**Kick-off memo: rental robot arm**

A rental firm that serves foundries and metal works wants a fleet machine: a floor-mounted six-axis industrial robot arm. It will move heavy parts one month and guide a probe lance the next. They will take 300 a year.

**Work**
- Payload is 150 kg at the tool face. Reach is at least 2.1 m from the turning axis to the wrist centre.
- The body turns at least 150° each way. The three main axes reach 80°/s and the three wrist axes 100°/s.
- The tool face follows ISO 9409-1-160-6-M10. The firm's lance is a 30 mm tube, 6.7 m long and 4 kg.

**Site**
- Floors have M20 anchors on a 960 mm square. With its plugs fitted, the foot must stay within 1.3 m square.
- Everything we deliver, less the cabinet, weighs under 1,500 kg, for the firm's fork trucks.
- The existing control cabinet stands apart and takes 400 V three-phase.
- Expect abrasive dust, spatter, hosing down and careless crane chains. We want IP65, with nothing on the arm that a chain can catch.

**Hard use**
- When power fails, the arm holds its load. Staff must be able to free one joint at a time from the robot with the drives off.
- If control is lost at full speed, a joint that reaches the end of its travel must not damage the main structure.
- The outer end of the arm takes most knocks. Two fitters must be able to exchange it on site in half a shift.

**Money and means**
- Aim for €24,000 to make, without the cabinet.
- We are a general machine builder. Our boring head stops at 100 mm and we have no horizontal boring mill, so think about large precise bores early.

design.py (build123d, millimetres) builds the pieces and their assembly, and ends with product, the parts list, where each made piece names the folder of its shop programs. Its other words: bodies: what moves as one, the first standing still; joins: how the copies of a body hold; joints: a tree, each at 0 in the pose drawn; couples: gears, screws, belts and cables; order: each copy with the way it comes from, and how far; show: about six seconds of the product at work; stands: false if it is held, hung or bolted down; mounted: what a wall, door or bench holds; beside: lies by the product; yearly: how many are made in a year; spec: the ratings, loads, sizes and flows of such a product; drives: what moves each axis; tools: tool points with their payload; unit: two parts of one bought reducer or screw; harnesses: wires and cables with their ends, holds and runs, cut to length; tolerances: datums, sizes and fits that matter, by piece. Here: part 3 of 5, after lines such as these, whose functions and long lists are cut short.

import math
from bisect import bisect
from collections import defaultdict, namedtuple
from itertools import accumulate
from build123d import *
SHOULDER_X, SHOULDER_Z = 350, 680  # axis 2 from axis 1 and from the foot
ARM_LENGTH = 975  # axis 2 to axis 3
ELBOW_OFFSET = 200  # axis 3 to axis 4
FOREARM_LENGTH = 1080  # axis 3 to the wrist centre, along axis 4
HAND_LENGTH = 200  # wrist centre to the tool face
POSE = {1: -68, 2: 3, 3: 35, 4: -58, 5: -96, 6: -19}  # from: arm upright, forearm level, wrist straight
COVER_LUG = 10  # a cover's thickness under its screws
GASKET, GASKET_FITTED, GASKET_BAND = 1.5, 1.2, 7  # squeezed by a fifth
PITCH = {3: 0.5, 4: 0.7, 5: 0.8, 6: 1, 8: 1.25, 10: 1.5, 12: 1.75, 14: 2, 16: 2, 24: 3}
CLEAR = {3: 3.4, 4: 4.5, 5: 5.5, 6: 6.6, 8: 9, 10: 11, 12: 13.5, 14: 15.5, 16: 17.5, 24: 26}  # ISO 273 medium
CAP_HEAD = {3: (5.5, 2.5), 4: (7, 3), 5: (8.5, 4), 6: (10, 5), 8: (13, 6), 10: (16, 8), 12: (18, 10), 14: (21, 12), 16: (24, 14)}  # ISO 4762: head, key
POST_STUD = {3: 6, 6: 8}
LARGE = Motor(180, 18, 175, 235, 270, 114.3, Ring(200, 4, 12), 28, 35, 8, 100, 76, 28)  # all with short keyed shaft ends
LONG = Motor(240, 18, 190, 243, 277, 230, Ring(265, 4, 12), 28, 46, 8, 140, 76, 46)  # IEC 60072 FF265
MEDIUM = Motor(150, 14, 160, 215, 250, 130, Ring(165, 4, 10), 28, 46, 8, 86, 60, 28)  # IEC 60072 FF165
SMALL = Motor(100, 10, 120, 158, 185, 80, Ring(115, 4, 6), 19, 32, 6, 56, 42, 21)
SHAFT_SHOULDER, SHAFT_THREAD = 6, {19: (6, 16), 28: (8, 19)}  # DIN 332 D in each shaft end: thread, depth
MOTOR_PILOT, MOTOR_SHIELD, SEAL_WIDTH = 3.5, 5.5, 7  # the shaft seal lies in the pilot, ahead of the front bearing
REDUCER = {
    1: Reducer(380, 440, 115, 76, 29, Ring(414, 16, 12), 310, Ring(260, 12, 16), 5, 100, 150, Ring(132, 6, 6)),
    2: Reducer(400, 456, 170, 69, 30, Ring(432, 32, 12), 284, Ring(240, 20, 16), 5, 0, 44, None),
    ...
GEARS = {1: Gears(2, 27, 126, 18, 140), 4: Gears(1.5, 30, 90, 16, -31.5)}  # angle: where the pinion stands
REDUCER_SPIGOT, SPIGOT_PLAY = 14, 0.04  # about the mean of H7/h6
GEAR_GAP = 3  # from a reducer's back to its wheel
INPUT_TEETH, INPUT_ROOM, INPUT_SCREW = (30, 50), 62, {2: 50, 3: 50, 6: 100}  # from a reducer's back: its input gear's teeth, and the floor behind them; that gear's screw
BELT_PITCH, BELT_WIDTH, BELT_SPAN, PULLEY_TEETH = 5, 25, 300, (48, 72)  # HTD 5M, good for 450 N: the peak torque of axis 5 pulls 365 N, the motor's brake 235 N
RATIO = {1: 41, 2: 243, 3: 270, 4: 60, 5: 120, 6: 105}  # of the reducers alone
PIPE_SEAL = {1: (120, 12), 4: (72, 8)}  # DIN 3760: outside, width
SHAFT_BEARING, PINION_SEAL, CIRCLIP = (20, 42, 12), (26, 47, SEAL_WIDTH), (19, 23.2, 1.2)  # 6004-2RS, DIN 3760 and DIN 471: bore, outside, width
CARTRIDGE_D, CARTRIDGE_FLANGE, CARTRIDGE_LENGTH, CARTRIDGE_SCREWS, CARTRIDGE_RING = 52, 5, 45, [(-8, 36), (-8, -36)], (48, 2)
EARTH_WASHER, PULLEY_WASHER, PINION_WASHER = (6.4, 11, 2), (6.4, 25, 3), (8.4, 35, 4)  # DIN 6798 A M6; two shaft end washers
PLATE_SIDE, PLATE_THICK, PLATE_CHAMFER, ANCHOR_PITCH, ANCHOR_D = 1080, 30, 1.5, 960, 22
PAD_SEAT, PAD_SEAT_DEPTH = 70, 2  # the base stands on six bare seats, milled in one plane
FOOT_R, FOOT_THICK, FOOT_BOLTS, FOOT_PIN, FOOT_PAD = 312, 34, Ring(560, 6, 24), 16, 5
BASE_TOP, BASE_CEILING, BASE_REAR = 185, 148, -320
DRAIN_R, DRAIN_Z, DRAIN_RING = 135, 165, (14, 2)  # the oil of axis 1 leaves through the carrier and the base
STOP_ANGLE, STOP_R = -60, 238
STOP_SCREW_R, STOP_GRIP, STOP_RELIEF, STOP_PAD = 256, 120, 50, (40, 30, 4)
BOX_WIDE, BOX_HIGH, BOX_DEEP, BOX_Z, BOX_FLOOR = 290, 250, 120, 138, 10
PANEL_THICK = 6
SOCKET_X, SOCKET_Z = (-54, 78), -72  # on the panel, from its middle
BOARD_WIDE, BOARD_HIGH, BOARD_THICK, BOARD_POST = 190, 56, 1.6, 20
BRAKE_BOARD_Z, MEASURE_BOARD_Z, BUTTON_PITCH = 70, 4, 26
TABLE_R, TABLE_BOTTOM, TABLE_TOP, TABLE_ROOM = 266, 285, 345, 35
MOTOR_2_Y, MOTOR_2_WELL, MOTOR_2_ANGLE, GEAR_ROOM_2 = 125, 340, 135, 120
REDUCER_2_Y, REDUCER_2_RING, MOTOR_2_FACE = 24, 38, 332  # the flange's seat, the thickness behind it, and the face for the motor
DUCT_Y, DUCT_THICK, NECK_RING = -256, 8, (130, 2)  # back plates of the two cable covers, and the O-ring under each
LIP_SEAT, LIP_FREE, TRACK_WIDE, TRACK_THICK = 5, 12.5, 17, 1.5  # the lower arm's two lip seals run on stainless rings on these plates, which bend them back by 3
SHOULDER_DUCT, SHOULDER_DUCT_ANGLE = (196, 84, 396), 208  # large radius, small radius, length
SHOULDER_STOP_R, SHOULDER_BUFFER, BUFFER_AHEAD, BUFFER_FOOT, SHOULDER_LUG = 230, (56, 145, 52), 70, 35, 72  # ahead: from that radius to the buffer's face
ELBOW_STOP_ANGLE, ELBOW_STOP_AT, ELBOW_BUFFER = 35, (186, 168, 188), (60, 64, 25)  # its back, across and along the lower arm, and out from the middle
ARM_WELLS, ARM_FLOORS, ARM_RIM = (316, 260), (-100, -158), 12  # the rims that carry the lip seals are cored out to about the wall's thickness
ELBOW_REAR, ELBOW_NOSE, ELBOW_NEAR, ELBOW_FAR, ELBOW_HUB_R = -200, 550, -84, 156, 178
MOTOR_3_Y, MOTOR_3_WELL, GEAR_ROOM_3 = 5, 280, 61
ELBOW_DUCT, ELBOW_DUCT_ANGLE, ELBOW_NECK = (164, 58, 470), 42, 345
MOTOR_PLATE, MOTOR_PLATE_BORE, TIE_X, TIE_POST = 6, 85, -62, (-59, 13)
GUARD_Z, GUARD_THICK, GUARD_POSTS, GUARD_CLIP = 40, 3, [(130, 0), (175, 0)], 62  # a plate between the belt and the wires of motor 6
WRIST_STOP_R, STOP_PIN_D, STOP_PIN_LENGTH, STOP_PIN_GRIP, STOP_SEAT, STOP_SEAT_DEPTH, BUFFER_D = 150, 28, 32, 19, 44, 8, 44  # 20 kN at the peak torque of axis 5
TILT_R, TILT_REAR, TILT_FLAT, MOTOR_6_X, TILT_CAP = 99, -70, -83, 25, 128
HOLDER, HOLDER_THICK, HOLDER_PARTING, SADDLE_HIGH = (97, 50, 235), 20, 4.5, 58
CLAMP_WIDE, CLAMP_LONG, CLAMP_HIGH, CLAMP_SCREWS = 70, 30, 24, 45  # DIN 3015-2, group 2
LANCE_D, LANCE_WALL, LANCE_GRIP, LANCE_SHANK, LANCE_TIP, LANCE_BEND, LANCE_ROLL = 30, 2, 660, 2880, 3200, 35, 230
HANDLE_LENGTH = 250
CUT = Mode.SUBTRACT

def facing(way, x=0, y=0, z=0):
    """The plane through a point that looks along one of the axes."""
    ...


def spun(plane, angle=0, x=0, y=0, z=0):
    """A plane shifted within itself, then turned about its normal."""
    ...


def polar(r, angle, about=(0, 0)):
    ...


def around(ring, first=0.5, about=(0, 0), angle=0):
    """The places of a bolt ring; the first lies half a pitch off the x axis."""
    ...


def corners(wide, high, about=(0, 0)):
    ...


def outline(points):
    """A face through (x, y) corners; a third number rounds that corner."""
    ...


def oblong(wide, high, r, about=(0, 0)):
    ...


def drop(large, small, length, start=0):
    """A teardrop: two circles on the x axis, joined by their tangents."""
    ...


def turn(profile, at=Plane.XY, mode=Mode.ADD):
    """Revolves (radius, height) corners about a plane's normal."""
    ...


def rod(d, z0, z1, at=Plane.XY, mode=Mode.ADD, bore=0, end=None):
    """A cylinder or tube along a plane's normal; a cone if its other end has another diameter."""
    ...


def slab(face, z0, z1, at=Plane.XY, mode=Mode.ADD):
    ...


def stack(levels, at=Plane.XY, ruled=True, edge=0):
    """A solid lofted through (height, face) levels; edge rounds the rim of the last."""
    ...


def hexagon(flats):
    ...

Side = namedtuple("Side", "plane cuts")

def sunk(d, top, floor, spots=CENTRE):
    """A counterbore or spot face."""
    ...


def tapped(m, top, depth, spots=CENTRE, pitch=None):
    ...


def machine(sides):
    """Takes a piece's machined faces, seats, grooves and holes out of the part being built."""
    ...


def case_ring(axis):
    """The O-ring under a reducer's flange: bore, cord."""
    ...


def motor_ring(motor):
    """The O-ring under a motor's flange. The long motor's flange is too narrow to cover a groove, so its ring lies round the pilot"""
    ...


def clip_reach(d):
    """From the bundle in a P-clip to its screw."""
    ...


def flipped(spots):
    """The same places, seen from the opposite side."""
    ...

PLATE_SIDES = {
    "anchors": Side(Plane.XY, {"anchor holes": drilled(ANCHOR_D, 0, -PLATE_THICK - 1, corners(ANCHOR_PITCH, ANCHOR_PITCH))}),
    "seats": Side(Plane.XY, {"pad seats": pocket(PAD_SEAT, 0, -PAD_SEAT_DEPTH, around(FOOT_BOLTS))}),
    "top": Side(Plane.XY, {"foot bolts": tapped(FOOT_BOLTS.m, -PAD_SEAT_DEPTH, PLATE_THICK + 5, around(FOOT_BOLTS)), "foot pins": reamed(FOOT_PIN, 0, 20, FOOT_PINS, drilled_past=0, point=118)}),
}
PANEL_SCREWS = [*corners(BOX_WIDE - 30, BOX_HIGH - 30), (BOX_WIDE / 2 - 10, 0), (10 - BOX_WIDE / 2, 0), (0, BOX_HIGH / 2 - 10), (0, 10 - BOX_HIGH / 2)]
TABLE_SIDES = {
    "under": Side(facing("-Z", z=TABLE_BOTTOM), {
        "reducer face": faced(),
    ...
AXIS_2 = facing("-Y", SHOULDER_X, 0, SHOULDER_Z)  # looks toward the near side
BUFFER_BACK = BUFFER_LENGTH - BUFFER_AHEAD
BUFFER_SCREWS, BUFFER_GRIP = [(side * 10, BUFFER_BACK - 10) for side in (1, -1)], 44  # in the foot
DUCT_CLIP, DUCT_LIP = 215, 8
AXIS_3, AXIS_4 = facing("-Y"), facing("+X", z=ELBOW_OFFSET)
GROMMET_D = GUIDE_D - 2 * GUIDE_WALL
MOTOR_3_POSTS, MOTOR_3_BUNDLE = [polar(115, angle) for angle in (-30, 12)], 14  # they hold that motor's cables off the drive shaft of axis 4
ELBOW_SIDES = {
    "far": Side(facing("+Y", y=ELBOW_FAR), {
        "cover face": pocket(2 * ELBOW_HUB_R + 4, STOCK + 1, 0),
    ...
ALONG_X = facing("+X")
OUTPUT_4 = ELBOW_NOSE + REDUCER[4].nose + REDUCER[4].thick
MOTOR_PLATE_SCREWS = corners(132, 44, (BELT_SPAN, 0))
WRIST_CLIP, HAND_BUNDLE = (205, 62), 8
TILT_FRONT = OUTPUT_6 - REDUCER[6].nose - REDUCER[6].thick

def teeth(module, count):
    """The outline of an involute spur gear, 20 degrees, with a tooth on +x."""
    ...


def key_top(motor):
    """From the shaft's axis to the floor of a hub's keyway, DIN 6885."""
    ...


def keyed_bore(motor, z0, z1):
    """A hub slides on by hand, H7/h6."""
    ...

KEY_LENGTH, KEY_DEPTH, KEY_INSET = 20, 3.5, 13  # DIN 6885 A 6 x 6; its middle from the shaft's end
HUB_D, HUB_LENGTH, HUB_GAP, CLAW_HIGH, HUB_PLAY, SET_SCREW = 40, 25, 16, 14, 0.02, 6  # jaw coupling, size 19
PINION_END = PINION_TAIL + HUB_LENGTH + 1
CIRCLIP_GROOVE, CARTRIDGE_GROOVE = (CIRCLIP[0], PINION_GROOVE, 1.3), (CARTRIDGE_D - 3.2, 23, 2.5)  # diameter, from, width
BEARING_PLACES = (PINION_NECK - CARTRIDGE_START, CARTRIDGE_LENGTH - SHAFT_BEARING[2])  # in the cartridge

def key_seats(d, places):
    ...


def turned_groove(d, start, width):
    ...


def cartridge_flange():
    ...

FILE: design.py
def cartridge_bores():
    """From the flange, for the seal and the first bearing; from the other end, for the second."""
    seal, seat_r, land, (front, back) = PINION_SEAL[1] / 2, SHAFT_BEARING[1] / 2, SHAFT_BEARING[1] / 2 - 2.5, BEARING_PLACES
    return ([(seal + 0.5, 0), (seal, 1), (seal, SEAL_WIDTH), (seat_r + 0.5, SEAL_WIDTH), (seat_r, SEAL_WIDTH + 0.5), (seat_r, front + SHAFT_BEARING[2]), (land, front + SHAFT_BEARING[2])],
            [(seat_r + 0.5, CARTRIDGE_LENGTH), (seat_r, CARTRIDGE_LENGTH - 0.5), (seat_r, back), (land, back)])


def make_bearing_cartridge():
    r, (front, back) = (CARTRIDGE_D - SPIGOT_PLAY) / 2, cartridge_bores()
    with BuildPart() as cartridge:
        slab(cartridge_flange(), 0, CARTRIDGE_FLANGE)
        turn([(0, CARTRIDGE_FLANGE), (r, CARTRIDGE_FLANGE), (r, CARTRIDGE_LENGTH - 1), (r - 1, CARTRIDGE_LENGTH), (0, CARTRIDGE_LENGTH)])
        turn([(0, 0), *front, *back[::-1], (0, CARTRIDGE_LENGTH)], mode=CUT)
        turned_groove(*CARTRIDGE_GROOVE)
        with Locations(*CARTRIDGE_SCREWS):
            Hole(CLEAR[6] / 2)
    return cartridge.part


def drive_spigot(axis):
    ring = REDUCER[axis].drive
    return ring.circle - 2.5 * ring.m - 2


def wheel_sides(axis, width):
    ring = REDUCER[axis].drive
    return {"face": Side(facing("+Z", z=width), {"counterbores": sunk(CAP_HEAD[ring.m][0] + 1, 0, -ring.m - 1, around(ring)), "screw holes": sunk(CLEAR[ring.m], -ring.m - 1, -width - 0.5, around(ring))})}


def spigot_bore(axis, width):
    r = drive_spigot(axis) / 2
    turn([(0, 0), (r + 0.5, 0), (r, 0.5), (r, width - 0.5), (r + 0.5, width), (0, width)], mode=CUT)


def wheel(axis):
    g = GEARS[axis]
    with BuildPart() as gear:
        extrude(teeth(g.module, g.wheel), g.width, dir=(0, 0, 1))
        spigot_bore(axis, g.width)
        machine(wheel_sides(axis, g.width))
    return gear.part


def make_centre_gear_1():
    return wheel(1)


def make_centre_gear_4():
    return wheel(4)


PIPE_LENGTH, PIPE_WALL, PIPE_GRIP, PIPE_COLLAR = {1: 174, 4: 124, 5: 132}, {1: 5, 4: 4, 5: 3}, 26, 4
PIPE_FIT = {1: 0.08, 4: 0.07, 5: 0.06}  # interference in the carrier


def pipe_profile(axis):
    """Outside from the collar to the free end, then the bore back, with both mouths eased for the cables."""
    r, length = REDUCER[axis].pipe / 2, PIPE_LENGTH[axis]
    bore, grip = r - PIPE_WALL[axis], r + 1 + PIPE_FIT[axis] / 2
    return ([(r + 3, 0), (r + 3, PIPE_COLLAR), (grip, PIPE_COLLAR), (grip, PIPE_GRIP - 3), (r, PIPE_GRIP), (r, length - 2), (r - 0.7, length)],
            [(bore + 1.5, length), (bore, length - 3), (bore, 3), (bore + 2, 0)])


def cable_pipe(axis):
    with BuildPart() as pipe:
        turn([p for part in pipe_profile(axis) for p in part])
    return pipe.part


def make_cable_pipe_1():
    return cable_pipe(1)


def make_cable_pipe_4():
    return cable_pipe(4)


def make_cable_pipe_5():
    return cable_pipe(5)


PINION_FACE = OUTPUT_4 - REDUCER[4].length - 2
SHAFT_START, SHAFT_END = ELBOW_REAR + SMALL.stub + HUB_GAP, PINION_FACE - PINION_END - HUB_GAP
SHAFT_LENGTH, SHAFT_D = SHAFT_END - SHAFT_START, 22  # ground bar, h6; between its two couplings it whirls at about 7200 rpm, and runs at 4500
KEY_PLACES = (KEY_INSET, SHAFT_LENGTH - KEY_INSET)


def make_drive_shaft():
    r = SHAFT_D / 2
    with BuildPart() as shaft:
        turn([(0, 0), (r - 0.3, 0), (r, 0.3), (r, SHAFT_LENGTH - 0.3), (r - 0.3, SHAFT_LENGTH), (0, SHAFT_LENGTH)], spun(Plane.XY, 180))
        key_seats(SHAFT_D, KEY_PLACES)
    return shaft.part


def make_shaft_key():
    with BuildPart() as key:
        with BuildSketch(Plane.YZ.offset(-KEY_DEPTH)):
            SlotOverall(KEY_LENGTH, SMALL.key, rotation=90)
        extrude(amount=SMALL.key)
    return key.part


def jaw_hub(bore):
    """The shaft ends at z = 0, where the three claws begin."""
    with BuildPart() as hub:
        rod(HUB_D, -HUB_LENGTH, 0)
        for k in range(3):
            revolve(Plane.XZ.rotated((0, 0, 120 * k - 15)) * outline(corners(HUB_D / 4, CLAW_HIGH, (3 * HUB_D / 8, CLAW_HIGH / 2))), Axis.Z, 30)
        keyed_bore(SMALL._replace(shaft=bore), -HUB_LENGTH, CLAW_HIGH)
        rod(SET_SCREW, 0, HUB_D, facing("-X", z=-KEY_INSET), CUT)
    return hub.part


def make_coupling_spider():
    """Its middle is z = 0. Its six arms lie between the claws of the two hubs."""
    with BuildPart() as spider:
        rod(HUB_D, -HUB_GAP / 2, HUB_GAP / 2, bore=HUB_D / 2 - 6)
        for k in range(6):
            revolve(Plane.XZ.rotated((0, 0, 60 * k - 15)) * outline(corners(HUB_D / 2, HUB_GAP, (HUB_D / 2, 0))), Axis.Z, 30, mode=CUT)
    return spider.part


PULLEY_R = [round(count * BELT_PITCH / math.pi / 2 - 0.57, 2) for count in PULLEY_TEETH]
PULLEY_WIDTH, PULLEY_FLANGE = 31, 1.5
HTD_GROOVE = [(2.15, 0), (1.82, 0.13), (1.66, 0.45), (1.58, 0.85)]  # half the width and the depth: the tip's radius, then the flank down to the round root
HTD_DEPTH = 2.2


def pulley_teeth(which):
    r, count, edges = PULLEY_R[which], PULLEY_TEETH[which], []
    for k in range(count):
        on = lambda across, depth, k=k: polar(r - depth, (k + 0.5) * 360 / count + math.degrees(across / (r - depth)))
        left, right = ([on(side * across, depth) for across, depth in HTD_GROOVE] for side in (-1, 1))
        edges += [Edge.make_three_point_arc(*left[:3]), Edge.make_line(*left[2:]), Edge.make_three_point_arc(left[3], on(0, HTD_DEPTH), right[3]),
                  Edge.make_line(*right[2:]), Edge.make_three_point_arc(*right[:3]), Edge.make_line(right[0], on(-HTD_GROOVE[0][0], 0, k + 1))]
    return Face(Wire(edges))


def make_wrist_pulley():
    with BuildPart() as pulley:
        slab(pulley_teeth(1), 0, PULLEY_WIDTH)
        spigot_bore(5, PULLEY_WIDTH)
        machine(wheel_sides(5, PULLEY_WIDTH))
    return pulley.part


def make_motor_pulley():
    with BuildPart() as pulley:
        slab(pulley_teeth(0), 0, PULLEY_WIDTH)
        for z in (0, PULLEY_WIDTH - PULLEY_FLANGE):
            rod(2 * PULLEY_R[0] + 6, z, z + PULLEY_FLANGE)
        keyed_bore(SMALL, 0, PULLEY_WIDTH)
    return pulley.part


def make_belt():
    with BuildPart() as belt:
        slab(drop(PULLEY_R[1] + 1.7, PULLEY_R[0] + 1.7, BELT_SPAN), 0, BELT_WIDTH)
        slab(drop(PULLEY_R[1], PULLEY_R[0], BELT_SPAN), 0, BELT_WIDTH, mode=CUT)  # its teeth are left off
    return belt.part


MOTOR_PLATE_SIDES = {"face": Side(facing("+Z", z=MOTOR_PLATE), {"motor screws": tapped(6, 0, MOTOR_PLATE + 2, around(SMALL.bolts))})}


def make_motor_plate():
    with BuildPart() as plate:
        with BuildSketch():
            add(outline([(x * i, y * j, 6) for i, j in ((1, 1), (-1, 1), (-1, -1), (1, -1)) for x, y in ((78, 28), (38, 54))[::i * j]]))
            Circle(MOTOR_PLATE_BORE / 2, mode=CUT)  # it clears the flange of the pulley, which starts level with this plate's face
            with Locations(*[(x - BELT_SPAN, y) for x, y in MOTOR_PLATE_SCREWS]):
                SlotOverall(CLEAR[6] + 3, CLEAR[6], mode=CUT)  # the plate slides to tension the belt
        extrude(amount=MOTOR_PLATE)
        machine(MOTOR_PLATE_SIDES)
    return plate.part


# ================================================================ connector panel and boards
SOCKETS = [(x, SOCKET_Z) for x in SOCKET_X]  # power, measurement
SOCKET_LONG, SOCKET_WIDE, SOCKET_FLANGE = (120, 73), 43, 4  # bulkhead housings of sizes 24 B and 10 B
SOCKET_SCREWS = [p for at, long in zip(SOCKETS, SOCKET_LONG) for p in corners(long + 10, 32, at)]
BOARD_POSTS = corners(BOARD_WIDE - 12, BOARD_HIGH - 12) + [(0, side * (BOARD_HIGH / 2 - 6)) for side in (1, -1)]
PANEL_POSTS = [(x, y + z) for z in (BRAKE_BOARD_Z, MEASURE_BOARD_Z) for x, y in BOARD_POSTS]
BUTTONS = [((k - 2.5) * BUTTON_PITCH, BRAKE_BOARD_Z) for k in range(6)]
BATTERY_AT, EARTH_AT, KEY_SWITCH_AT = (110, 60), (-118, -30), (-114, 60)
BATTERY_D, BATTERY_LENGTH = 18, 102  # two A cells, end to end
PANEL_SIDES = {"inside": Side(facing("-Z"), {
    "board posts": tapped(3, 0, PANEL_THICK + 1.5, flipped(PANEL_POSTS)),
    "socket screws": tapped(4, 0, PANEL_THICK + 2, flipped(SOCKET_SCREWS)),
    "clip and earth screws": tapped(6, 0, PANEL_THICK + 2, flipped([(BATTERY_AT[0] - clip_reach(BATTERY_D), BATTERY_AT[1]), EARTH_AT]))})}


def make_connector_panel():
    with BuildPart() as panel:
        with BuildSketch():
            RectangleRounded(BOX_WIDE, BOX_HIGH, 24)
            with Locations(*PANEL_SCREWS):
                Circle(CLEAR[6] / 2, mode=CUT)
            for at, long in zip(SOCKETS, SOCKET_LONG):
                add(oblong(long - 8, SOCKET_WIDE - 8, 3, at), mode=CUT)
            with Locations(KEY_SWITCH_AT):  # IEC 60947-5-1 D22
                Circle(11.15, mode=CUT)
                Rectangle(3.2, 13, align=(Align.CENTER, Align.MIN), mode=CUT)
            with Locations(*BUTTONS):
                Circle(6.15, mode=CUT)
        extrude(amount=PANEL_THICK)
        machine(PANEL_SIDES)
    return panel.part


def make_brake_board():
    with BuildPart() as board:
        with BuildSketch():
            RectangleRounded(BOARD_WIDE, BOARD_HIGH, 2)
            with Locations(*BOARD_POSTS):
                Circle(1.6, mode=CUT)
        extrude(amount=BOARD_THICK)
    return board.part


def make_measurement_board():
    return make_brake_board()


# ================================================================ bought units
# A motor's flange face is z = 0, its shaft points to -z, and its two sockets open toward +x.
def motor_section(motor, relief):
    half, cut = motor.side / 2, motor.side * 0.04
    inner = motor.bolts.circle / 2 / math.sqrt(2) - CAP_HEAD[motor.bolts.m][0] / 2 - 2
    corner = [(half, inner), (inner, inner, motor.bolts.m * 0.7), (inner, half)] if relief else [(half, half - cut), (half - cut, half)]
    return outline([(i * p[0], j * p[1], *p[2:]) for i, j in ((1, 1), (-1, 1), (-1, -1), (1, -1)) for p in corner[::i * j]])


def motor_inside(motor):
    """Journal, bearing outside and width, and the stator's bore in the housing."""
    return (motor.shaft + 7, 62, 14, motor.side - 26) if motor.shaft > 20 else (25, 42, 9, 88)


def motor_housing(motor):
    journal, bearing, width, bore = motor_inside(motor)
    with BuildPart() as housing:
        slab(motor_section(motor, False), 0, motor.flange)
        slab(motor_section(motor, True), motor.flange, motor.body)
        rod(motor.pilot - 0.03, -MOTOR_PILOT, 0)
        rod(journal + 15, -MOTOR_PILOT, SEAL_WIDTH - MOTOR_PILOT, mode=CUT)
        turn([(0, 0), (journal / 2 + 0.5, 0), (journal / 2 + 0.5, MOTOR_SHIELD), (bearing / 2, MOTOR_SHIELD), (bearing / 2, MOTOR_SHIELD + width), (bore / 2, MOTOR_SHIELD + width), (bore / 2, motor.body - width),
              (bearing / 2, motor.body - width), (bearing / 2, motor.body), (0, motor.body)], mode=CUT)
        with Locations(*around(motor.bolts)):
            Hole(CLEAR[motor.bolts.m] / 2)
    return housing.part


def motor_stator(motor):
    _, _, width, bore = motor_inside(motor)
    r, gap, z0, z1, head = bore / 2, motor.rotor / 2 + 0.6, MOTOR_SHIELD + width + 3, motor.body - width - 3, motor.side / 9
    with BuildPart() as stator:
        turn([(gap, z0 + head), (gap + 2, z0 + head), (gap + 2, z0, 3), (r - 3, z0, 3), (r - 3, z0 + head), (r, z0 + head),
              (r, z1 - head), (r - 3, z1 - head), (r - 3, z1, 3), (gap + 2, z1, 3), (gap + 2, z1 - head), (gap, z1 - head)])
    return stator.part


def motor_rotor(motor):
    journal, _, width, _ = motor_inside(motor)
    s, j, r, z0, z1, head = motor.shaft / 2, journal / 2 - 0.02, motor.rotor / 2, MOTOR_SHIELD + width + 0.05, motor.body - width - 0.05, motor.side / 9 + 3
    with BuildPart() as rotor:
        turn([(0, -motor.stub), (s - 1, -motor.stub), (s, 1 - motor.stub), (s, -SHAFT_SHOULDER), (j, -SHAFT_SHOULDER), (j, z0), (j + 3, z0), (j + 3, z0 + head), (r, z0 + head), (r, z1 - head),
              (j + 3, z1 - head), (j + 3, z1), (j, z1), (j, motor.brake - 2), (6, motor.brake - 2), (6, motor.length - 8), (0, motor.length - 8)], spun(Plane.XY, 180))
        with BuildSketch(Plane.YZ), Locations((0, -motor.stub / 2 - 3)):
            SlotOverall(motor.stub - 10, motor.key, rotation=90)
        extrude(amount=key_top(motor) - 0.3)
        m, depth = SHAFT_THREAD[motor.shaft]
        rod(m, -motor.stub, depth - motor.stub, mode=CUT)
    return rotor.part


def motor_brake(motor):
    with BuildPart() as brake:
        slab(motor_section(motor, True), motor.body, motor.brake)
        rod(motor_inside(motor)[0] + 1, motor.body, motor.brake, mode=CUT)
    return brake.part


def motor_socket(motor, side):
    """The mouth of the power socket (1) or the resolver socket (-1)."""
    return round(-0.28 * motor.side), side * (motor.cap + motor.plug + 4) / 2, motor.brake + motor.plug / 2 + 3


def motor_resolver(motor):
    with BuildPart() as cap:
        turn([(6.5, motor.brake), (motor.cap / 2, motor.brake), (motor.cap / 2, motor.length, 3), (0, motor.length), (0, motor.length - 5), (6.5, motor.length - 5)])
        x, y, z = motor_socket(motor, 1)
        slab(oblong(motor.side * 0.06, 2 * y, 1, (x - motor.side * 0.03, 0)), motor.brake, z)
        slab(oblong(-x - 8, 14, 1, (x / 2 - 6, 0)), motor.brake, motor.brake + 8)
        for side in (1, -1):
            rod((motor.plug if side > 0 else min(motor.plug, LARGE.plug)) + 2, -motor.side * 0.055, 0, facing("+X", x, side * y, z))
    return cap.part


def plain_ring(bore, outside, width, edge=0.3):
    with BuildPart() as ring:
        rod(outside, 0, width, bore=bore)
        chamfer(ring.edges().filter_by(GeomType.CIRCLE), edge)
    return ring.part


def motor_bearing(motor):
    return plain_ring(*motor_inside(motor)[:3])


def motor_shaft_seal(motor):
    journal = motor_inside(motor)[0]
    return lip_seal(journal - 0.3, journal + 15, SEAL_WIDTH)  # its lip is drawn free


# A reducer's output face is z = 0 and looks toward +z.
THROUGH_BOLTED = {5: 69}  # a carrier that is screwed on from its back, and what the screws clamp


def main_bearings(unit):
    """Outside and width of the two angular-contact bearings, and the heights at which they start."""
    width = round(unit.length / 6)
    return round(unit.carrier + 0.7 * (unit.barrel - unit.carrier)), width, (4 - unit.length, -unit.pilot - 9 - width)


def reducer_case(axis):
    unit = REDUCER[axis]
    outside, width, (back, front) = main_bearings(unit)
    b, c, top, seat_z = (unit.barrel - SPIGOT_PLAY) / 2, unit.carrier / 2 + 0.05, -min(unit.pilot + 5, unit.nose), -unit.nose - unit.thick
    with BuildPart() as case:
        turn([(c, -unit.length), (b - 2, -unit.length), (b - 1, 1 - unit.length), (b - 1, seat_z - REDUCER_SPIGOT - 1), (b, seat_z - REDUCER_SPIGOT), (b, seat_z),
              (unit.flange / 2, seat_z), (unit.flange / 2, -unit.nose), (b, -unit.nose), (b, top),
              (c, top), (c, front + width), (outside / 2, front + width), (outside / 2, back), (c, back)])
        with Locations(*around(unit.case)):
            Hole((unit.case.m if axis == 5 else CLEAR[unit.case.m]) / 2)
    return case.part


def reducer_bearing(axis):
    outside, width, _ = main_bearings(REDUCER[axis])
    return plain_ring(REDUCER[axis].carrier + 0.02, outside, width, 1)


def reducer_carrier(axis):
    unit = REDUCER[axis]
    outside, width, (back, front) = main_bearings(unit)
    c, nose, s, p, end = unit.carrier / 2 - 0.02, (unit.carrier - SPIGOT_PLAY) / 2, unit.sleeve / 2, unit.pipe / 2, -unit.length
    if unit.pipe:
        bore = [(p + 3.2, 0), (p + 3.2, -PIPE_COLLAR), (p + 1, -PIPE_COLLAR), (p + 1, -PIPE_GRIP), (s + 3.5, -PIPE_GRIP), (s + 3.5, -PIPE_GRIP - 10.1), (s + 0.04, -PIPE_GRIP - 10.1), (s + 0.04, end)]
    else:
        bore = [(0, 0), (0, end + INPUT_ROOM), (s - 7, end + INPUT_ROOM), (s - 7, end + 24), (s + 1, end + 24), (s + 1, end)]
    with BuildPart() as carrier:
        turn([(c, end), (c, back + width + 0.05), (outside / 2 - 1, back + width + 0.05), (outside / 2 - 1, front - 0.05), (c, front - 0.05),
              (c, -unit.pilot - 2), (nose, -unit.pilot - 1), (nose, -1), (nose - 1, 0), *bore])
        if axis in THROUGH_BOLTED:
            with Locations(facing("-Z", z=end)), Locations(*around(unit.output)):
                CounterBoreHole(CLEAR[unit.output.m] / 2, CAP_HEAD[unit.output.m][0] / 2 + 0.5, unit.length - THROUGH_BOLTED[axis])
        else:
            with Locations(*around(unit.output)):
                Hole(unit.output.m / 2, 2 * unit.output.m + 6)
        if axis == 1:
            with Locations((0, DRAIN_R)):
                Hole(4)
    return carrier.part


def input_teeth(axis):
    """Where the teeth of an input gear begin and end, below its motor's flange."""
    unit = REDUCER[axis]
    to_seat = {2: MOTOR_2_Y - REDUCER_2_Y, 3: MOTOR_3_Y - ELBOW_NEAR, 6: TILT_FRONT - MOTOR_6_X}[axis]
    return [unit.length - unit.nose - unit.thick - to_seat - depth for depth in INPUT_TEETH]


def reducer_input(axis):
    """A hollow unit's input shaft; the input gear of the others, drawn as it sits on its motor."""
    unit = REDUCER[axis]
    s, face = unit.sleeve / 2, -unit.length - GEAR_GAP
    with BuildPart() as shaft:
        if unit.pipe:
            p, g = unit.pipe / 2 + 1.2, drive_spigot(axis) / 2 - 0.015
            turn([(p, -PIPE_GRIP - 0.05), (s + 3, -PIPE_GRIP - 0.05), (s + 3, -PIPE_GRIP - 10.05), (s, -PIPE_GRIP - 10.05), (s, face), (g, face), (g, face - 5), (p, face - 5)])
            with Locations(facing("-Z", z=face)), Locations(*around(unit.drive)):
                Hole(unit.drive.m / 2, 14)
        else:
            motor, (start, tip), shank = MOTORS[axis], input_teeth(axis), 8 if axis == 6 else 9
            turn([(0, -SHAFT_SHOULDER), (s, -SHAFT_SHOULDER), (s, -motor.stub - 6), (shank, -motor.stub - 10), (shank, start), (0, start)])
            slab(teeth((s - 8) / 8, 14), tip, start)
            keyed_bore(motor, -motor.stub - 1, -SHAFT_SHOULDER)
            Hole(CLEAR[SHAFT_THREAD[motor.shaft][0]] / 2)
    return shaft.part


def cap_screw(m, length):
    head, key = CAP_HEAD[m]
    with BuildPart() as screw:
        turn([(0, -length), (m / 2 - 0.5, -length), (m / 2, 0.5 - length), (m / 2, 0), (head / 2, 0), (head / 2, 0.9 * m), (head / 2 - 0.1 * m, m), (0, m)])
        slab(hexagon(key), 0.45 * m, m, mode=CUT)
    return screw.part


FOOT_BOLT_LENGTH, FOOT_WASHER = 65, (25, 44, 4)


def make_foot_bolt():
    with BuildPart() as bolt:
        slab(hexagon(36), 0, 15)
        turn([(0, 0), (21, 0), (21, 13), (18, 15), (0, 15)], mode=Mode.INTERSECT)
        rod(FOOT_BOLTS.m, -FOOT_BOLT_LENGTH, 0)
    return bolt.part


def dowel(d, length):  # an m6 pin is a driving fit and stands on the floor of its hole; it is drawn at its nominal size
    return plain_ring(0, d, length, 0.8)


def diamond_pin(d, length, shank):
    """Its head bears on two lands, on +y and -y, so that it only stops the turn about a round pin along x."""
    r = d / 2
    with BuildPart() as pin:
        turn([(0, 0), (r - 0.8, 0), (r + 0.015, 0.8), (r + 0.015, shank), (0, shank)])
        add(stack([(z, outline([polar(size * (0.8 if angle in (0, 180) else 1), angle) for angle in (0, 76, 104, 180, 256, 284)]))  # its lands are drawn flat
                   for z, size in ((shank, r), (length - 1.5, r), (length, r - 0.8))]))
    return pin.part


def o_ring(bore, cord):
    with BuildPart() as ring:
        Torus((bore + cord) / 2, cord / 2)
    return ring.part


def lip_seal(bore, outside, width):
    """Its open side, which faces the oil, is z = 0."""
    r, big = bore / 2, outside / 2
    with BuildPart() as seal:
        turn([(r, 1), (r + 2, 1), (r + 3, width - 2), (big - 2, width - 2), (big - 2, 0), (big, 0), (big, width), (r + 1, width), (r, 3)])
    return seal.part


def face_seal(well):
    r = well / 2
    with BuildPart() as seal:
        turn([(r + 1, 0), (r + 8, 0), (r + 8, LIP_SEAT), (r + 5, LIP_SEAT + 1), (r + 8, LIP_FREE), (r + 6, LIP_FREE), (r + 1, LIP_SEAT + 1)])  # its lip is drawn free
    return seal.part


def make_oil_plug():
    with BuildPart() as plug:
        turn([(0, -10.5), (6, -10.5), (6, 0), (8, 0), (8, 1.5), (8.5, 1.5), (8.5, 4.5), (0, 4.5)])  # in one with its DIN 7603 ring
        slab(hexagon(6), -2.5, 4.5, mode=CUT)
    return plug.part


def make_set_screw():
    with BuildPart() as screw:
        turn([(0, -SET_SCREW), (2.4, -SET_SCREW), (3, 0.6 - SET_SCREW), (3, 0), (0, 0)])
        slab(hexagon(3), -2.4, 0, mode=CUT)
    return screw.part


def make_circlip():
    bore, outside, thick = CIRCLIP
    with BuildPart() as ring:
        with BuildSketch():
            with Locations((0, 0.5)):
                Circle(outside / 2)
            add(oblong(11.6, 7, 1.5, (0, -bore / 2)))
            Circle(bore / 2, mode=CUT)
            Rectangle(3.6, outside, align=(Align.CENTER, Align.MAX), mode=CUT)
            with Locations((3.8, -11), (-3.8, -11)):
                Circle(1, mode=CUT)
        extrude(amount=thick)
    return ring.part


def make_stop_pad():
    with BuildPart() as pad:
        slab(oblong(*STOP_PAD[:2], 2), 0, STOP_PAD[2])
    return pad.part


def make_shoulder_buffer():
    """A solid block, bonded to its foot; its face looks toward -y."""
    wide, long, high = SHOULDER_BUFFER
    with BuildPart() as buffer:
        slab(oblong(wide, high, 2), 0, long, facing("+Y", 0, -BUFFER_AHEAD, high / 2))
    return buffer.part


def make_shoulder_buffer_foot():
    """Its back, which leans on the lug, looks toward +y."""
    wide, _, high = SHOULDER_BUFFER
    half, back = wide / 2, BUFFER_BACK
    with BuildPart() as foot:
        slab(outline([(half, back, 6), (-half, back, 6), (-half, back - BUFFER_FOOT), (half, back - BUFFER_FOOT)]), 0, high)
        with Locations((0, 0, high)), Locations(*BUFFER_SCREWS):
            CounterBoreHole(CLEAR[8] / 2, 7, high - BUFFER_GRIP)
    return foot.part


BUFFER_PLATE = 5


def elbow_buffer(z0, z1, hole):
    """The steel plate of an elbow buffer, or the block that is bonded to it."""
    with BuildPart() as layer:
        slab(oblong(*ELBOW_BUFFER[:2], 4), z0, z1)
        with Locations(*ELBOW_SIDES["stop 1"].cuts["buffer screws"].spots):
            Hole(hole / 2)
    return layer.part


def edge_guard(well):
    """A U strip on the edge of a cover plate's opening."""
    r, t = well / 2 - DUCT_LIP, DUCT_THICK
    with BuildPart() as guard:
        turn([(r - 2.5, -1.5, 2), (r + 7, -1.5), (r + 7, 0), (r, 0), (r, t), (r + 7, t), (r + 7, t + 1.5), (r - 2.5, t + 1.5, 2)])
    return guard.part


def grommet(bundle):
    r, big = bundle / 2, GROMMET_D / 2
    with BuildPart() as bush:
        turn([(r, -12), (r + 5, -20), (big - 1, -20), (big + 0.2, -18), (big + 0.2, -1), (r + 3, -1), (r, -5)])
    return bush.part


CLIP_BAND, CLIP_LEGS = 2.8, 2


def p_clip(d):
    """Its screw is the z axis; the bundle runs along y, on the -x side."""
    centre = (-clip_reach(d), d / 2 + CLIP_BAND)
    with BuildPart() as clip:
        with BuildSketch(Plane.XZ):
            add(outline([(centre[0], 0), (7.5, 0), (7.5, CLIP_LEGS), (centre[0], CLIP_LEGS)]))
            with Locations(centre):
                Circle(d / 2 + CLIP_BAND - 0.05)
                Circle(d / 2, mode=CUT)
        extrude(amount=7.5, both=True)
        Hole(3.2)
    return clip.part


def post(m, length):
    """A hexagon stand-off, its stud below z = 0."""
    with BuildPart() as standoff:
        slab(hexagon({3: 5.5, 6: 13}[m]), 0, length)
        rod(m, -POST_STUD[m], 0)
        rod(m, length - 2.2 * m, length, mode=CUT)
    return standoff.part


SOCKET_HIGH, HOOD_HIGH, HOSE_D, STRAP_WIDE, STRAP_THICK = 29, 118, 66, 30, 2


def socket(long):  # its gasket is drawn in one with it
    """Its single lever swings on the upper side, away from its neighbour."""
    with BuildPart() as housing:
        slab(oblong(long + 20, SOCKET_WIDE, 4), 0, SOCKET_FLANGE)
        slab(oblong(long + 4, SOCKET_WIDE, 3, (0, 16)), SOCKET_HIGH - 8, SOCKET_HIGH)
        slab(oblong(long - 1, 10, 1, (0, SOCKET_WIDE / 2 + 4)), SOCKET_HIGH - 8, SOCKET_HIGH, mode=CUT)
        slab(oblong(long, SOCKET_WIDE, 5), SOCKET_FLANGE, SOCKET_HIGH)
        slab(oblong(long - 11, 34, 3), -PANEL_THICK - 2, SOCKET_HIGH + 12)
        with Locations(*corners(long + 10, 32)):
            Hole(CLEAR[4] / 2)
    return housing.part


def hood(long):
    """With the fitting of its conduit."""
    with BuildPart() as shell:
        add(stack([(0, oblong(long, SOCKET_WIDE, 5)), (50, oblong(long, 50, 6)), (76, oblong(long - 14, 57, 12))]))
        turn([(0, 70), (27, 70), (27, 78), (36, 82), (36, 94), (34, 96), (34, HOOD_HIGH), (0, HOOD_HIGH)])
        slab(oblong(long - 11, 34, 3), 0, 12, mode=CUT)
    return shell.part


KEY_SWITCH_DEEP = 45


def make_key_switch():
    """The panel's outer face is z = 0. The key is out."""
    with BuildPart() as head:
        turn([(0, -20), (11, -20), (11, 0), (15, 0), (14.5, 9), (9.5, 9), (9.5, 12), (0, 12)])
        slab(oblong(2, 9, 0.5), 2, 12, mode=CUT)
    return head.part


def make_key_switch_contacts():  # in one with their ring nut
    with BuildPart() as block:
        rod(28, -PANEL_THICK, -21)
        slab(oblong(28, 40, 2), -KEY_SWITCH_DEEP, -21)
        rod(22, -PANEL_THICK, -21, mode=CUT)
    return block.part


def make_hose_strap():
    """Wound round both hoses in a figure of eight."""
    with BuildPart() as strap:
        with BuildSketch(Plane.YZ), GridLocations(HOSE_D + STRAP_THICK, 0, 2, 1):
            Circle(HOSE_D / 2 + STRAP_THICK)
            Circle(HOSE_D / 2, mode=CUT)
        extrude(amount=STRAP_WIDE / 2, both=True)
    return strap.part


def make_button():  # its pins in the board are left off
    """The panel's outer face is z = 0. Its nut is outside, so that the board comes off with its buttons."""
    with BuildPart() as button:
        turn([(0, -PANEL_THICK - BOARD_POST), (7.5, -PANEL_THICK - BOARD_POST), (7.5, -PANEL_THICK), (6, -PANEL_THICK), (6, 4), (4.5, 4), (4.5, 8), (0, 8)])
    return button.part


def make_button_nut():
    """Its collar stands over the plunger."""
    with BuildPart() as nut:
        slab(hexagon(19), 0, 4)
        rod(18, 4, 10, bore=15)
        Hole(6)
    return nut.part


def make_clamp_half():
    with BuildPart() as half:
        slab(oblong(CLAMP_LONG, CLAMP_WIDE, 4), 0.5, CLAMP_HIGH)
        rod(LANCE_D, -CLAMP_LONG, CLAMP_LONG, spun(ALONG_X, -90), CUT)
        with GridLocations(0, CLAMP_SCREWS, 1, 2):
            Hole(CLEAR[10] / 2)
    return half.part


def make_lance():  # its sag is left out
    """It runs along x from its handle, and bends toward +y."""
    bend, tip = (LANCE_SHANK, 0), polar(LANCE_TIP, LANCE_BEND, (LANCE_SHANK, 0))
    with BuildPart() as lance:
        with BuildLine() as path:
            FilletPolyline((-LANCE_GRIP, 0), bend, tip, radius=500)
        with BuildSketch(Plane.YZ.offset(-LANCE_GRIP)):
            Circle(LANCE_D / 2)
            Circle(LANCE_D / 2 - LANCE_WALL, mode=CUT)
        sweep(path=path.line)
        rod(LANCE_D + 6, -HANDLE_LENGTH / 2, HANDLE_LENGTH / 2, spun(facing("+Y", -LANCE_GRIP), 180))
    return lance.part


# ================================================================ the links as they stand
PLATE = Pos(0, 0, PLATE_THICK) * Rot(0, 0, -POSE[1])
BASE = PLATE * Pos(0, 0, -PAD_SEAT_DEPTH)
BOX = BASE * Plane((BASE_REAR - GASKET_FITTED, 0, BOX_Z), x_dir=(0, -1, 0), z_dir=(-1, 0, 0)).location
PANEL = BOX * Pos(0, 0, BOX_DEEP + GASKET_FITTED)
FRAME = Pos(0, 0, PLATE_THICK - PAD_SEAT_DEPTH)
LOWER = FRAME * Pos(SHOULDER_X, 0, SHOULDER_Z) * Rot(0, POSE[2], 0)
UPPER = LOWER * Pos(0, 0, ARM_LENGTH) * Rot(0, POSE[3], 0)
WRIST = UPPER * Pos(0, 0, ELBOW_OFFSET) * Rot(POSE[4], 0, 0)
HAND = WRIST * Pos(FOREARM_LENGTH, 0, 0) * Rot(0, POSE[5], 0)
TOOL = HAND * Rot(POSE[6], 0, 0) * spun(facing("+X", HAND_LENGTH), 90).location
DUCT_2 = FRAME * spun(AXIS_2.offset(-DUCT_Y), SHOULDER_DUCT_ANGLE).location
DUCT_3 = UPPER * spun(AXIS_3.offset(-DUCT_Y), ELBOW_DUCT_ANGLE).location
LANCE = TOOL * Pos(0, 0, SADDLE_HIGH + CLAMP_HIGH) * Rot(LANCE_ROLL, 0, 0)

# ================================================================ pieces
GREY, BRIGHT, BLACK = "#868882 paint", "#aeb0aa paint", "#1c1c1e paint"
IRON, ALLOY, STEEL, GEAR_STEEL = "ductile iron", "aluminium A356", "mild steel S235", "case-hardening steel 16MnCr5"
STAINLESS, ACETAL = "stainless steel 304", "acetal (POM)"
TOUGH_STEEL = "alloy steel 42CrMo4"  # bar, bought quenched and tempered
PIECES = {name: {"folder": name.lower().replace(" ", "_"), "material": material, "finish": finish} for names, material, finish in [
    (["Floor plate"], STEEL, "#747877 paint"),
    (["Base", "Turning frame", "Lower arm"], IRON, GREY),
    (["Turntable"], IRON, BLACK),
    (["Tilt housing"], IRON, BRIGHT),
    (["Elbow housing", "Connector box", "Tub lid", "Motor 2 cover", "Motor 3 cover", "Shoulder cover", "Elbow cover", "Tail cover"], ALLOY, GREY),
    (["Wrist housing", "Belt cover", "Motor 6 cover", "Lance holder"], ALLOY, BRIGHT),
    (["Shoulder plate", "Elbow plate"], STEEL, "#2c2d2c paint"),
    (["Hub track", "Head track"], STAINLESS, "stainless steel"),
    (["Cable bush"], ACETAL, "white plastic"),
    (["Connector panel", "Base cover"], STEEL, GREY),
    (["Wrist hatch"], STEEL, BRIGHT),
    (["Motor plate", "Cable bracket", "Harness rail", "Belt guard"], STEEL, "zinc steel"),
    (["Stop block"], "structural steel S355", "blackened steel"),
    (["Stop dog", "Stop pin"], TOUGH_STEEL, "blackened steel"),
    (["Cable pipe 1", "Cable pipe 4", "Cable pipe 5", "Bearing cartridge", "Drive shaft"], "steel C45", "steel"),
    (["Pinion 1", "Pinion 4", "Centre gear 1", "Centre gear 4"], GEAR_STEEL, "steel"),
    (["Wrist flange"], "aluminium 6061-T6", BRIGHT),
    (["Guide tube"], "aluminium 6061-T6", "aluminium"),
    ([f"{name} gasket" for name in ("Base", "Box", "Panel", "Tub", "Motor 2", "Motor 3", "Shoulder", "Elbow", "Tail", "Hatch", "Belt", "Motor 6")], "rubber NBR", "black rubber"),
    (["Tool disc"], TOUGH_STEEL, "steel"),
    (["Brake board", "Measurement board"], "FR4", "green plastic")] for name in names}


def bought(name, what, finish, material, grams, **more):
    PIECES[name] = {"bought": what, "finish": finish, "material": material, "grams": grams, **more}


def thread(d, z0, z1, at=(0, 0), male=False, pitch=None):
    return {"male": male, "d": d, "pitch": pitch or PITCH[d], "from": [*at, z0], "to": [*at, z1]}


MOTORS = {1: LARGE, 2: LONG, 3: MEDIUM, 4: SMALL, 5: SMALL, 6: SMALL}
MOTOR_NAMES = {LARGE: "Large motor", LONG: "Long motor", MEDIUM: "Medium motor", SMALL: "Small motor"}

for motor, rating, rpm, brake, kg in ((LARGE, "5.5 kW, 27 N m", 3300, 40, 30), (LONG, "11 kW, 60 N m", 3800, 72, 57), (MEDIUM, "4 kW, 18 N m", 4200, 32, 20), (SMALL, "1.8 kW, 6 N m", 4500, 9, 6.5)):
    what = f"AC servo motor {motor.side} flange, 400 V, {rating}, up to {rpm} rpm, with FKM oil seal, resolver 4 V 10 kHz, thermistor and 24 V spring brake {brake} N m"
    for part, finish, material, share in (("housing", BLACK, "aluminium", 0.17), ("stator", "copper", "steel", 0.36), ("rotor", "steel", "steel", 0.24),
                                          ("bearing", "steel", "steel", 0.005), ("brake", "#303032 paint", "steel", 0.19), ("resolver", "black plastic", "aluminium", 0.03)):
        bought(f"{MOTOR_NAMES[motor]} {part}", what, finish, material, round(kg * share * 1000))
    bought(f"{MOTOR_NAMES[motor]} shaft seal", what, "black rubber", "rubber FKM", motor.shaft // 2)
for axis, torque, kg in ((1, 3200, 68), (2, 11200, 143), (3, 4000, 44), (4, 1000, 20), (5, 900, 18), (6, 600, 9)):
    what = f"{'hollow ' * bool(REDUCER[axis].pipe)}cycloidal reducer {REDUCER[axis].barrel}, {RATIO[axis]} to 1, {torque} N m, with main bearings and lip seal"
    for part, finish, share in (("case", BLACK if axis < 4 else "steel", 0.24), ("carrier", "blackened steel" if axis < 4 else "steel", 0.64), ("bearing", "steel", 0.045), ("input", "steel", 0.06 if REDUCER[axis].pipe else (0.2 if axis == 6 else 0.45) / kg)):
        bought(f"Reducer {axis} {part}", what, finish, "steel", round(kg * share * 1000))
    unit = REDUCER[axis]
    if axis not in THROUGH_BOLTED:
        PIECES[f"Reducer {axis} carrier"]["threads"] = [thread(unit.output.m, 0, -2 * unit.output.m - 6, p) for p in around(unit.output)]
    if unit.pipe:
        PIECES[f"Reducer {axis} input"]["threads"] = [thread(unit.drive.m, -unit.length - GEAR_GAP, 14 - unit.length - GEAR_GAP, p) for p in around(unit.drive)]
PIECES["Reducer 5 case"]["threads"] = [thread(8, -REDUCER[5].nose - REDUCER[5].thick, -REDUCER[5].nose, p) for p in around(REDUCER[5].case)]
for motor, name in MOTOR_NAMES.items():
    m, depth = SHAFT_THREAD[motor.shaft]
    PIECES[f"{name} rotor"]["threads"] = [thread(m, -motor.stub, depth - motor.stub)]
O_RINGS = {f"Reducer {axis} seal": case_ring(axis) for axis in (1, 2, 3, 4, 6)} | {f"{name} seal": motor_ring(motor) for motor, name in MOTOR_NAMES.items()}
O_RINGS |= {"Drain seal": DRAIN_RING, "Neck seal": NECK_RING, "Cartridge seal": CARTRIDGE_RING}
PIECES |= {name: {"bought": f"ORING {bore}x{cord}"} for name, (bore, cord) in O_RINGS.items()}
PIECES |= {"Foot bolt": {"bought": f"ISO4017 M24x{FOOT_BOLT_LENGTH}"}, "Foot washer": {"bought": "ISO7089 M24"}, "Foot pin": {"bought": "ISO2338 16x40"},
           "Dowel": {"bought": "ISO2338 10x22"}, "Shaft bearing": {"bought": "BEARING 6004-2RS"}, "Set screw, thread lock": {"bought": "ISO4026 M6x6"}}
for axis, (outside, width) in PIPE_SEAL.items():
    bought(f"Pipe seal {axis}", f"rotary shaft seal {REDUCER[axis].pipe} x {outside} x {width}, type A, nbr", "black rubber", "rubber NBR", outside // 2)
bought("Pinion seal", "rotary shaft seal {} x {} x {}, type A, fkm".format(*PINION_SEAL), "black rubber", "rubber", 13)
for name, well in zip(("Hub", "Head"), ARM_WELLS):
    bought(f"{name} seal", f"axial lip seal {well + 16} x {LIP_FREE}, nbr", "black rubber", "rubber NBR", well // 5)
    bought(f"{name} edge guard", f"self-gripping edge strip for {DUCT_THICK} mm plate, {round(math.pi * (well - 2 * DUCT_LIP))} long", "black rubber", "rubber", well // 5, flexible=True)
for d in (HAND_BUNDLE, MOTOR_3_BUNDLE, BATTERY_D, 25):
    bought(f"Cable clip {d}", f"cushioned cable clamp for a bundle of {d} mm, M6", "zinc steel", "zinc steel", d - 2)
bought("Screen clamp 25", "bare screen clamp for a bundle of 25 mm, M6, tinned steel", "zinc steel", "zinc steel", 28)
for d in (10, 20):
    bought(f"Grommet {d}", f"split cable grommet {GROMMET_D} x {d}", "black rubber", "rubber NBR", 30)
for m, length in ((3, BOARD_POST), (6, 20), (6, GUARD_Z), (6, 50), (6, 120)):
    bought(f"Post M{m}x{length}", f"hexagon stand-off M{m} x {length}, male and female, steel", "zinc steel", "zinc steel", round(length * m * m / 33),
           threads=[thread(m, 0, -POST_STUD[m], male=True), thread(m, length, length - 2.2 * m)])
bought("Foot diamond pin", "diamond dowel pin 16 r6 x 40, steel, hardened and ground", "steel", "steel", 55)
for name in ("Frame", "Wrist"):
    bought(f"{name} diamond pin", "diamond dowel pin 10 r6 x 22, steel, hardened and ground", "steel", "steel", 12)
for name in ("Oil plug", "Gauge plug"):
    bought(name, "screw plug DIN908 M12x1.5, steel, with sealing ring", "zinc steel", "zinc steel", 13, threads=[thread(12, 0, -10.5, male=True, pitch=1.5)])
bought("Buffer", f"polyurethane buffer sleeve {STOP_PIN_D} x {BUFFER_D} x {STOP_PIN_LENGTH - 2}", "black rubber", "rubber", 32)
bought("Stop pad", "polyurethane buffer pad {} x {} x {}, 90 Shore A".format(*STOP_PAD), "black rubber", "rubber", 6)
for name, finish, material, grams in (("Shoulder buffer", "black rubber", "TPU", 510), ("Shoulder buffer foot", "zinc steel", "zinc steel", 730)):
    bought(name, "polyurethane buffer block {} x {} x {}, 75 Shore D, bonded to its steel foot".format(*SHOULDER_BUFFER), finish, material, grams)
for name, finish, material, grams in (("Elbow buffer", "black rubber", "TPU", 88), ("Elbow buffer plate", "zinc steel", "zinc steel", 145)):
    bought(name, "polyurethane buffer block {} x {} x {}, 60 Shore D, bonded to its steel plate".format(*ELBOW_BUFFER), finish, material, grams)
bought("Circlip", "shaft circlip DIN 471 20 x 1.2, groove 19 x 1.3", "blackened spring steel", "spring steel", 1.3)
for bore in (SMALL.shaft, SHAFT_D):
    bought(f"Coupling hub {bore}", f"hub of a backlash-free jaw coupling, size 19, bore {bore}, keyway", "aluminium", "aluminium", 70,
           threads=[{"male": False, "d": SET_SCREW, "pitch": PITCH[SET_SCREW], "from": [-HUB_D / 2, 0, -KEY_INSET], "to": [-bore / 2, 0, -KEY_INSET]}])
bought("Coupling spider", "spider of a backlash-free jaw coupling, size 19, 98 Shore A, 21 N m", "#c0281e plastic", "TPU", 11)
bought("Pulley washer", "shaft end washer {} x {} x {}, steel".format(*PULLEY_WASHER), "zinc steel", "zinc steel", 11)
bought("Pinion washer", "shaft end washer {} x {} x {}, hardened steel".format(*PINION_WASHER), "blackened steel", "steel", 28)
bought("Earth washer", "serrated lock washer DIN6798 A 6.4", "zinc steel", "zinc steel", 1)
bought("Shaft key", "parallel key DIN6885 A 6 x 6 x 20", "steel", "steel", 5)
bought("Motor pulley", f"timing pulley HTD 5M, {PULLEY_TEETH[0]} teeth, {BELT_WIDTH} mm belt, flanged, bore 19 H7, keyway, hard-anodised aluminium", "aluminium", "aluminium", 340)
bought("Wrist pulley", f"timing pulley HTD 5M, {PULLEY_TEETH[1]} teeth, {PULLEY_WIDTH} wide, hobbed, bored {drive_spigot(5):g} H7 and drilled by its maker", "aluminium", "aluminium", 670)
bought("Belt", f"timing belt HTD 5M, {BELT_WIDTH} wide, endless, 900 long, 180 teeth", "black rubber", "rubber", 85, flexible=True)
for name, what, grams in (("Power", "size 24 B, single lever, 500 V: one module of 4 x 70 A, two of 4 x 40 A, three of 6 x 16 A", 360), ("Signal", "size 10 B, single lever, 10 x 16 A", 220)):
    bought(f"{name} socket", f"heavy-duty connector, {what}", "#9a9c98 paint", "aluminium", grams)
    bought(f"{name} hood", f"heavy-duty connector, {what}", "#b8b49c paint", "aluminium", grams + 260)
for name, grams, male, end in (("Key switch", 36, True, 20), ("Key switch contacts", 22, False, 21)):
    bought(name, "panel key switch 22 mm, 2 positions, spring return, 1 NO, 10 A", "black plastic", "PA6", grams, threads=[thread(22, -PANEL_THICK, -end, male=male, pitch=1.5)])
bought("Hose strap", "hook-and-loop strap 30 x 500", "black fabric", "fabric", 12, flexible=True)
bought("Release button", "guarded push button M12, 24 V 3 A, with board pins and nut", "black plastic", "PA6", 8, threads=[thread(12, 4, -PANEL_THICK, male=True, pitch=0.75)])
bought("Button nut", "guarded push button M12, 24 V 3 A, with board pins and nut", "zinc steel", "zinc steel", 9, threads=[thread(12, 0, 4, pitch=0.75)])
bought("Battery", "lithium back-up battery 7.2 V 3.6 Ah, two A cells, with lead and fuse", "#3050a0 plastic", "plastic", 48)
bought("Clamp half", "pipe clamp DIN3015-2, 30 mm, aluminium", BLACK, "aluminium", 150)
bought("Lance", "probe lance, aluminium tube 30 x 2, with T handle", "aluminium", "aluminium 6061-T6", 3900, prop=True)

# ================================================================ order of assembly
PLACES, BODIES, JOINS, ORDER = defaultdict(list), defaultdict(list, base=[]), [], []
BENCHES = [ORDER]  # the product's steps, and those of the groups being built aside


def point(place, *at):
    return [round(v, 3) for v in (place * Pos(*at)).position] if at else point(place, 0, 0, 0)


def way(place, *direction):
    return [round(v, 6) for v in (place * Pos(*(direction or (0, 0, 1)))).position - place.position]


def copies(piece, link, places):
    names = [f"{piece}-{len(PLACES[piece]) + k + 1}" for k in range(len(places))]
    PLACES[piece] += places
    BODIES[link] += names
    return names


def step(names, comes, travel):
    BENCHES[-1].append({"put": names, "from": comes, "travel": travel} if BENCHES[-1] else {"put": names})


def put(piece, link, places, travel=40, comes=None, join=None, how="press"):
    """Fits copies of a piece in one step; they come from their own +z unless another way is given."""
    places = places if isinstance(places, list) else [places]
    names = copies(piece, link, places)
    step(names, comes or way(places[0]), travel)
    JOINS.extend([name, join, how] for name in names if join)
    return names[0]


def from_the_side(place, spots, lift, out):
    """Lets the copies of the last step come in sideways, one by one, under what overhangs their bolt ring."""
    for name, (x, y) in zip(BENCHES[-1].pop()["put"], spots):
        BENCHES[-1].append({"put": [name], "path": [way(place, 0, 0, lift), way(place, out * x, out * y, 0)]})


def aside():
    BENCHES.append([])


def bring(group, comes=None, travel=0, path=None):
    steps = BENCHES.pop()
    BENCHES[-1] += [{"group": group, "steps": steps}, {"put": [f"@{group}"], **({"path": path} if path else {"from": comes, "travel": travel})}]


def on(link, side, cut, lift=0):
    """The mouths of a cut's holes, lifted by what lies on them."""
    return [link * side.plane.location * Pos(x, y, side.cuts[cut].top + lift) for x, y in side.cuts[cut].spots]


def screws(m, length, link, places, locked=True):
    name = f"Screw M{m}x{length}" + ", thread lock" * locked
    PIECES[name] = {"bought": f"ISO4762 M{m}x{length}", "finish": "zinc steel"}  # class 12.9, zinc flake; tightened as 8.8 where head or thread bears on aluminium
    return put(name, link, places, length + 2)


def earth_screw(name, link, place, angle):
    """A screw of its own for an earth wire, which leaves it at this angle."""
    put("Earth washer", link, place, 8)
    head = place * Pos(0, 0, EARTH_WASHER[2])
    EARTHS[name] = {"on": screws(6, 8, link, [head], locked=False), "by": "ring M6", "at": point(head), "out": way(place, *polar(1, angle), 0), "row": way(place)}


def seal(piece, link, place):
    put(piece, link, place * Pos(0, 0, O_RINGS[piece][1] / 2 - round(0.78 * O_RINGS[piece][1], 1)), 10)


def ring_at(place, ring, z):
    return [place * Pos(x, y, z) for x, y in around(ring)]


OVER = Rot(180, 0, 0)
MOTOR_AT, REDUCER_AT, MOTOR_PARTS, CLIPS, EARTHS = {}, {}, {}, {}, {}


def build_motor(axis, link, place, key=0):
    """Starts a group with a motor, so that its pinion can go on."""
    motor, name = MOTORS[axis], MOTOR_NAMES[MOTORS[axis]]
    MOTOR_AT[axis] = place
    MOTOR_PARTS[axis] = {part: copies(f"{name} {part}", link, [place])[0] for part in ("housing", "stator", "brake", "resolver")}
    MOTOR_PARTS[axis]["rotor"] = copies(f"{name} rotor", f"rotor {axis}", [place * Rot(0, 0, key)])[0]
    aside()
    step([*MOTOR_PARTS[axis].values(), *copies(f"{name} bearing", link, [place * Pos(0, 0, z) for z in (MOTOR_SHIELD, motor.body - motor_inside(motor)[2])]),
          *copies(f"{name} shaft seal", link, [place * Pos(0, 0, -MOTOR_PILOT)])], None, 0)


def mount_motor(axis, link, travel):
    motor = MOTORS[axis]
    bring(f"motor {axis}", way(MOTOR_AT[axis]), travel)
    screws(motor.bolts.m, {12: 30, 10: 30, 6: 20}[motor.bolts.m], link, ring_at(MOTOR_AT[axis], motor.bolts, motor.flange))


def geared_motor(axis, link, place, travel):
    """A motor on the axis of its reducer, whose input gear slides onto the key; a screw through it draws it against the shaft's shoulder."""
    seal(f"{MOTOR_NAMES[MOTORS[axis]]} seal", link, place)
    build_motor(axis, link, place)
    put(f"Reducer {axis} input", f"rotor {axis}", place, 60, way(place, 0, 0, -1))
    screws(SHAFT_THREAD[MOTORS[axis].shaft][0], INPUT_SCREW[axis], f"rotor {axis}", [place * Pos(0, 0, input_teeth(axis)[1]) * OVER])
    mount_motor(axis, link, travel)


def build_reducer(axis, case_link, carrier_link, seat_place):
    """Starts a group with a reducer whose flange will lie on this seat."""
    unit = REDUCER[axis]
    place = REDUCER_AT[axis] = seat_place * Pos(0, 0, unit.nose + unit.thick)
    if axis != 5:  # reducer 5 is sold shut, with its own grease
        seal(f"Reducer {axis} seal", case_link, seat_place)
    aside()
    step([*copies(f"Reducer {axis} case", case_link, [place]), *copies(f"Reducer {axis} carrier", carrier_link, [place]),
          *copies(f"Reducer {axis} bearing", case_link, [place * Pos(0, 0, z) for z in main_bearings(unit)[2]]),
          *(copies(f"Reducer {axis} input", f"input {axis}", [place]) if unit.pipe else [])], None, 0)
    if unit.pipe:
        put(f"Cable pipe {axis}", carrier_link, place * OVER, PIPE_LENGTH[axis] + 5, way(place), f"Reducer {axis} carrier-1")
    return place


def fit_wheel(axis, piece, width, length, angle=0):
    unit = REDUCER[axis]
    place = REDUCER_AT[axis] * OVER * Pos(0, 0, unit.length + GEAR_GAP) * Rot(0, 0, angle)
    put(piece, f"input {axis}", place, 70)
    screws(unit.drive.m, length, f"input {axis}", ring_at(place, unit.drive, width - unit.drive.m - 1))


def mount_reducer(axis, link, length, travel=150):
    unit = REDUCER[axis]
    bring(f"reducer {axis}", way(REDUCER_AT[axis]), travel)
    screws(unit.case.m, length, link, ring_at(REDUCER_AT[axis], unit.case, -unit.nose))


def locating_pins(pieces, link, places, join):
    """A round pin and a diamond pin, its lands square to the line between the two."""
    x, y, _ = (places[1].inverse() * places[0]).position
    for piece, place in zip(pieces, places):
        put(piece, link, place * Rot(0, 0, math.degrees(math.atan2(y, x))), join=join)


def fit_hub(end, bore, keyed=True):
    """A coupling's hub with its key and set screw, on a shaft's end that looks along +z."""
    if keyed:
        put("Shaft key", "rotor 4", end * Pos(bore / 2, 0, -KEY_INSET), 10, way(end, 1, 0, 0))
    put(f"Coupling hub {bore}", "rotor 4", end)
    put("Set screw, thread lock", "rotor 4", end * facing("-X", -bore / 2 - SET_SCREW, 0, -KEY_INSET).location, 12)


def clip(name, d, link, place, angle, height=0, screw=10, piece="Cable clip", slide=0):
    """A P-clip, on a post if it has a height; its bundle lies on the side opposite the angle. In a well it goes in beside its place, and slides there along the bundle."""
    if height:
        put(f"Post M6x{height}", link, place, 15)
    place = place * Pos(0, 0, height) * Rot(0, 0, angle)
    CLIPS[name] = {"by": put(f"{piece} {d}", link, place, 8), "at": point(place, -clip_reach(d), 0, d / 2 + CLIP_BAND), "along": way(place, 0, 1, 0)}
    if slide:
        BENCHES[-1][-1] = {"put": [CLIPS[name]["by"]], "path": [way(place, 0, 0, 8), way(place, 0, slide, 0), way(place, 0, 0, 170)]}
    CLIPS[name]["after"] = screws(6, screw, link, [place * Pos(0, 0, CLIP_LEGS)])


def bonded_buffer(pieces, link, place, travel):
    """A polyurethane block, which comes bonded to its steel."""
    bonded = [copies(piece, link, [place])[0] for piece in pieces]
    step(bonded, way(place), travel)
    JOINS.append([*bonded, "glue"])


def cover(piece, gasket_name, link, rim, holes, travel, length=20, thick=COVER_LUG, drawn_on=Plane.XY, m=6):
    """A cover on its gasket; drawn_on is the plane of its rim in the piece."""
    put(f"{gasket_name} gasket", link, rim, travel)
    put(piece, link, rim * Pos(0, 0, GASKET_FITTED) * drawn_on.location.inverse(), travel, way(rim))
    return screws(m, length, link, [hole * Pos(0, 0, GASKET_FITTED + thick) for hole in holes])


UP, DOWN = [0, 0, 1], [0, 0, -1]
put("Floor plate", "base", PLATE)
locating_pins(("Foot pin", "Foot diamond pin"), "base", on(PLATE, PLATE_SIDES["top"], "foot pins", -20), "Floor plate-1")
aside()  # the robot is built and wired on a stand that leaves its base open from below

# axis 1
put("Turntable", "frame", FRAME)
put("Pipe seal 1", "frame", on(FRAME, TABLE_SIDES["top"], "seal seat", -PIPE_SEAL[1][1]), join="Turntable-1")
locating_pins(("Dowel", "Frame diamond pin"), "frame", on(FRAME, TABLE_SIDES["top"], "frame pins", -12), "Turntable-1")
put("Oil plug", "frame", on(FRAME, TABLE_SIDES["top"], "oil ports"))
put("Turning frame", "frame", FRAME, 180)
screws(16, 60, "frame", on(FRAME, TABLE_SIDES["under"], "counterbores", -24))
build_reducer(1, "frame", "base", FRAME * TABLE_SIDES["under"].plane.location)
fit_wheel(1, "Centre gear 1", GEARS[1].width, 20)
mount_reducer(1, "frame", 50)
place = FRAME * Rot(0, 0, STOP_ANGLE + 90) * Pos(0, STOP_R, TABLE_BOTTOM) * Rot(0, 180, 0)
put("Stop dog", "frame", place)
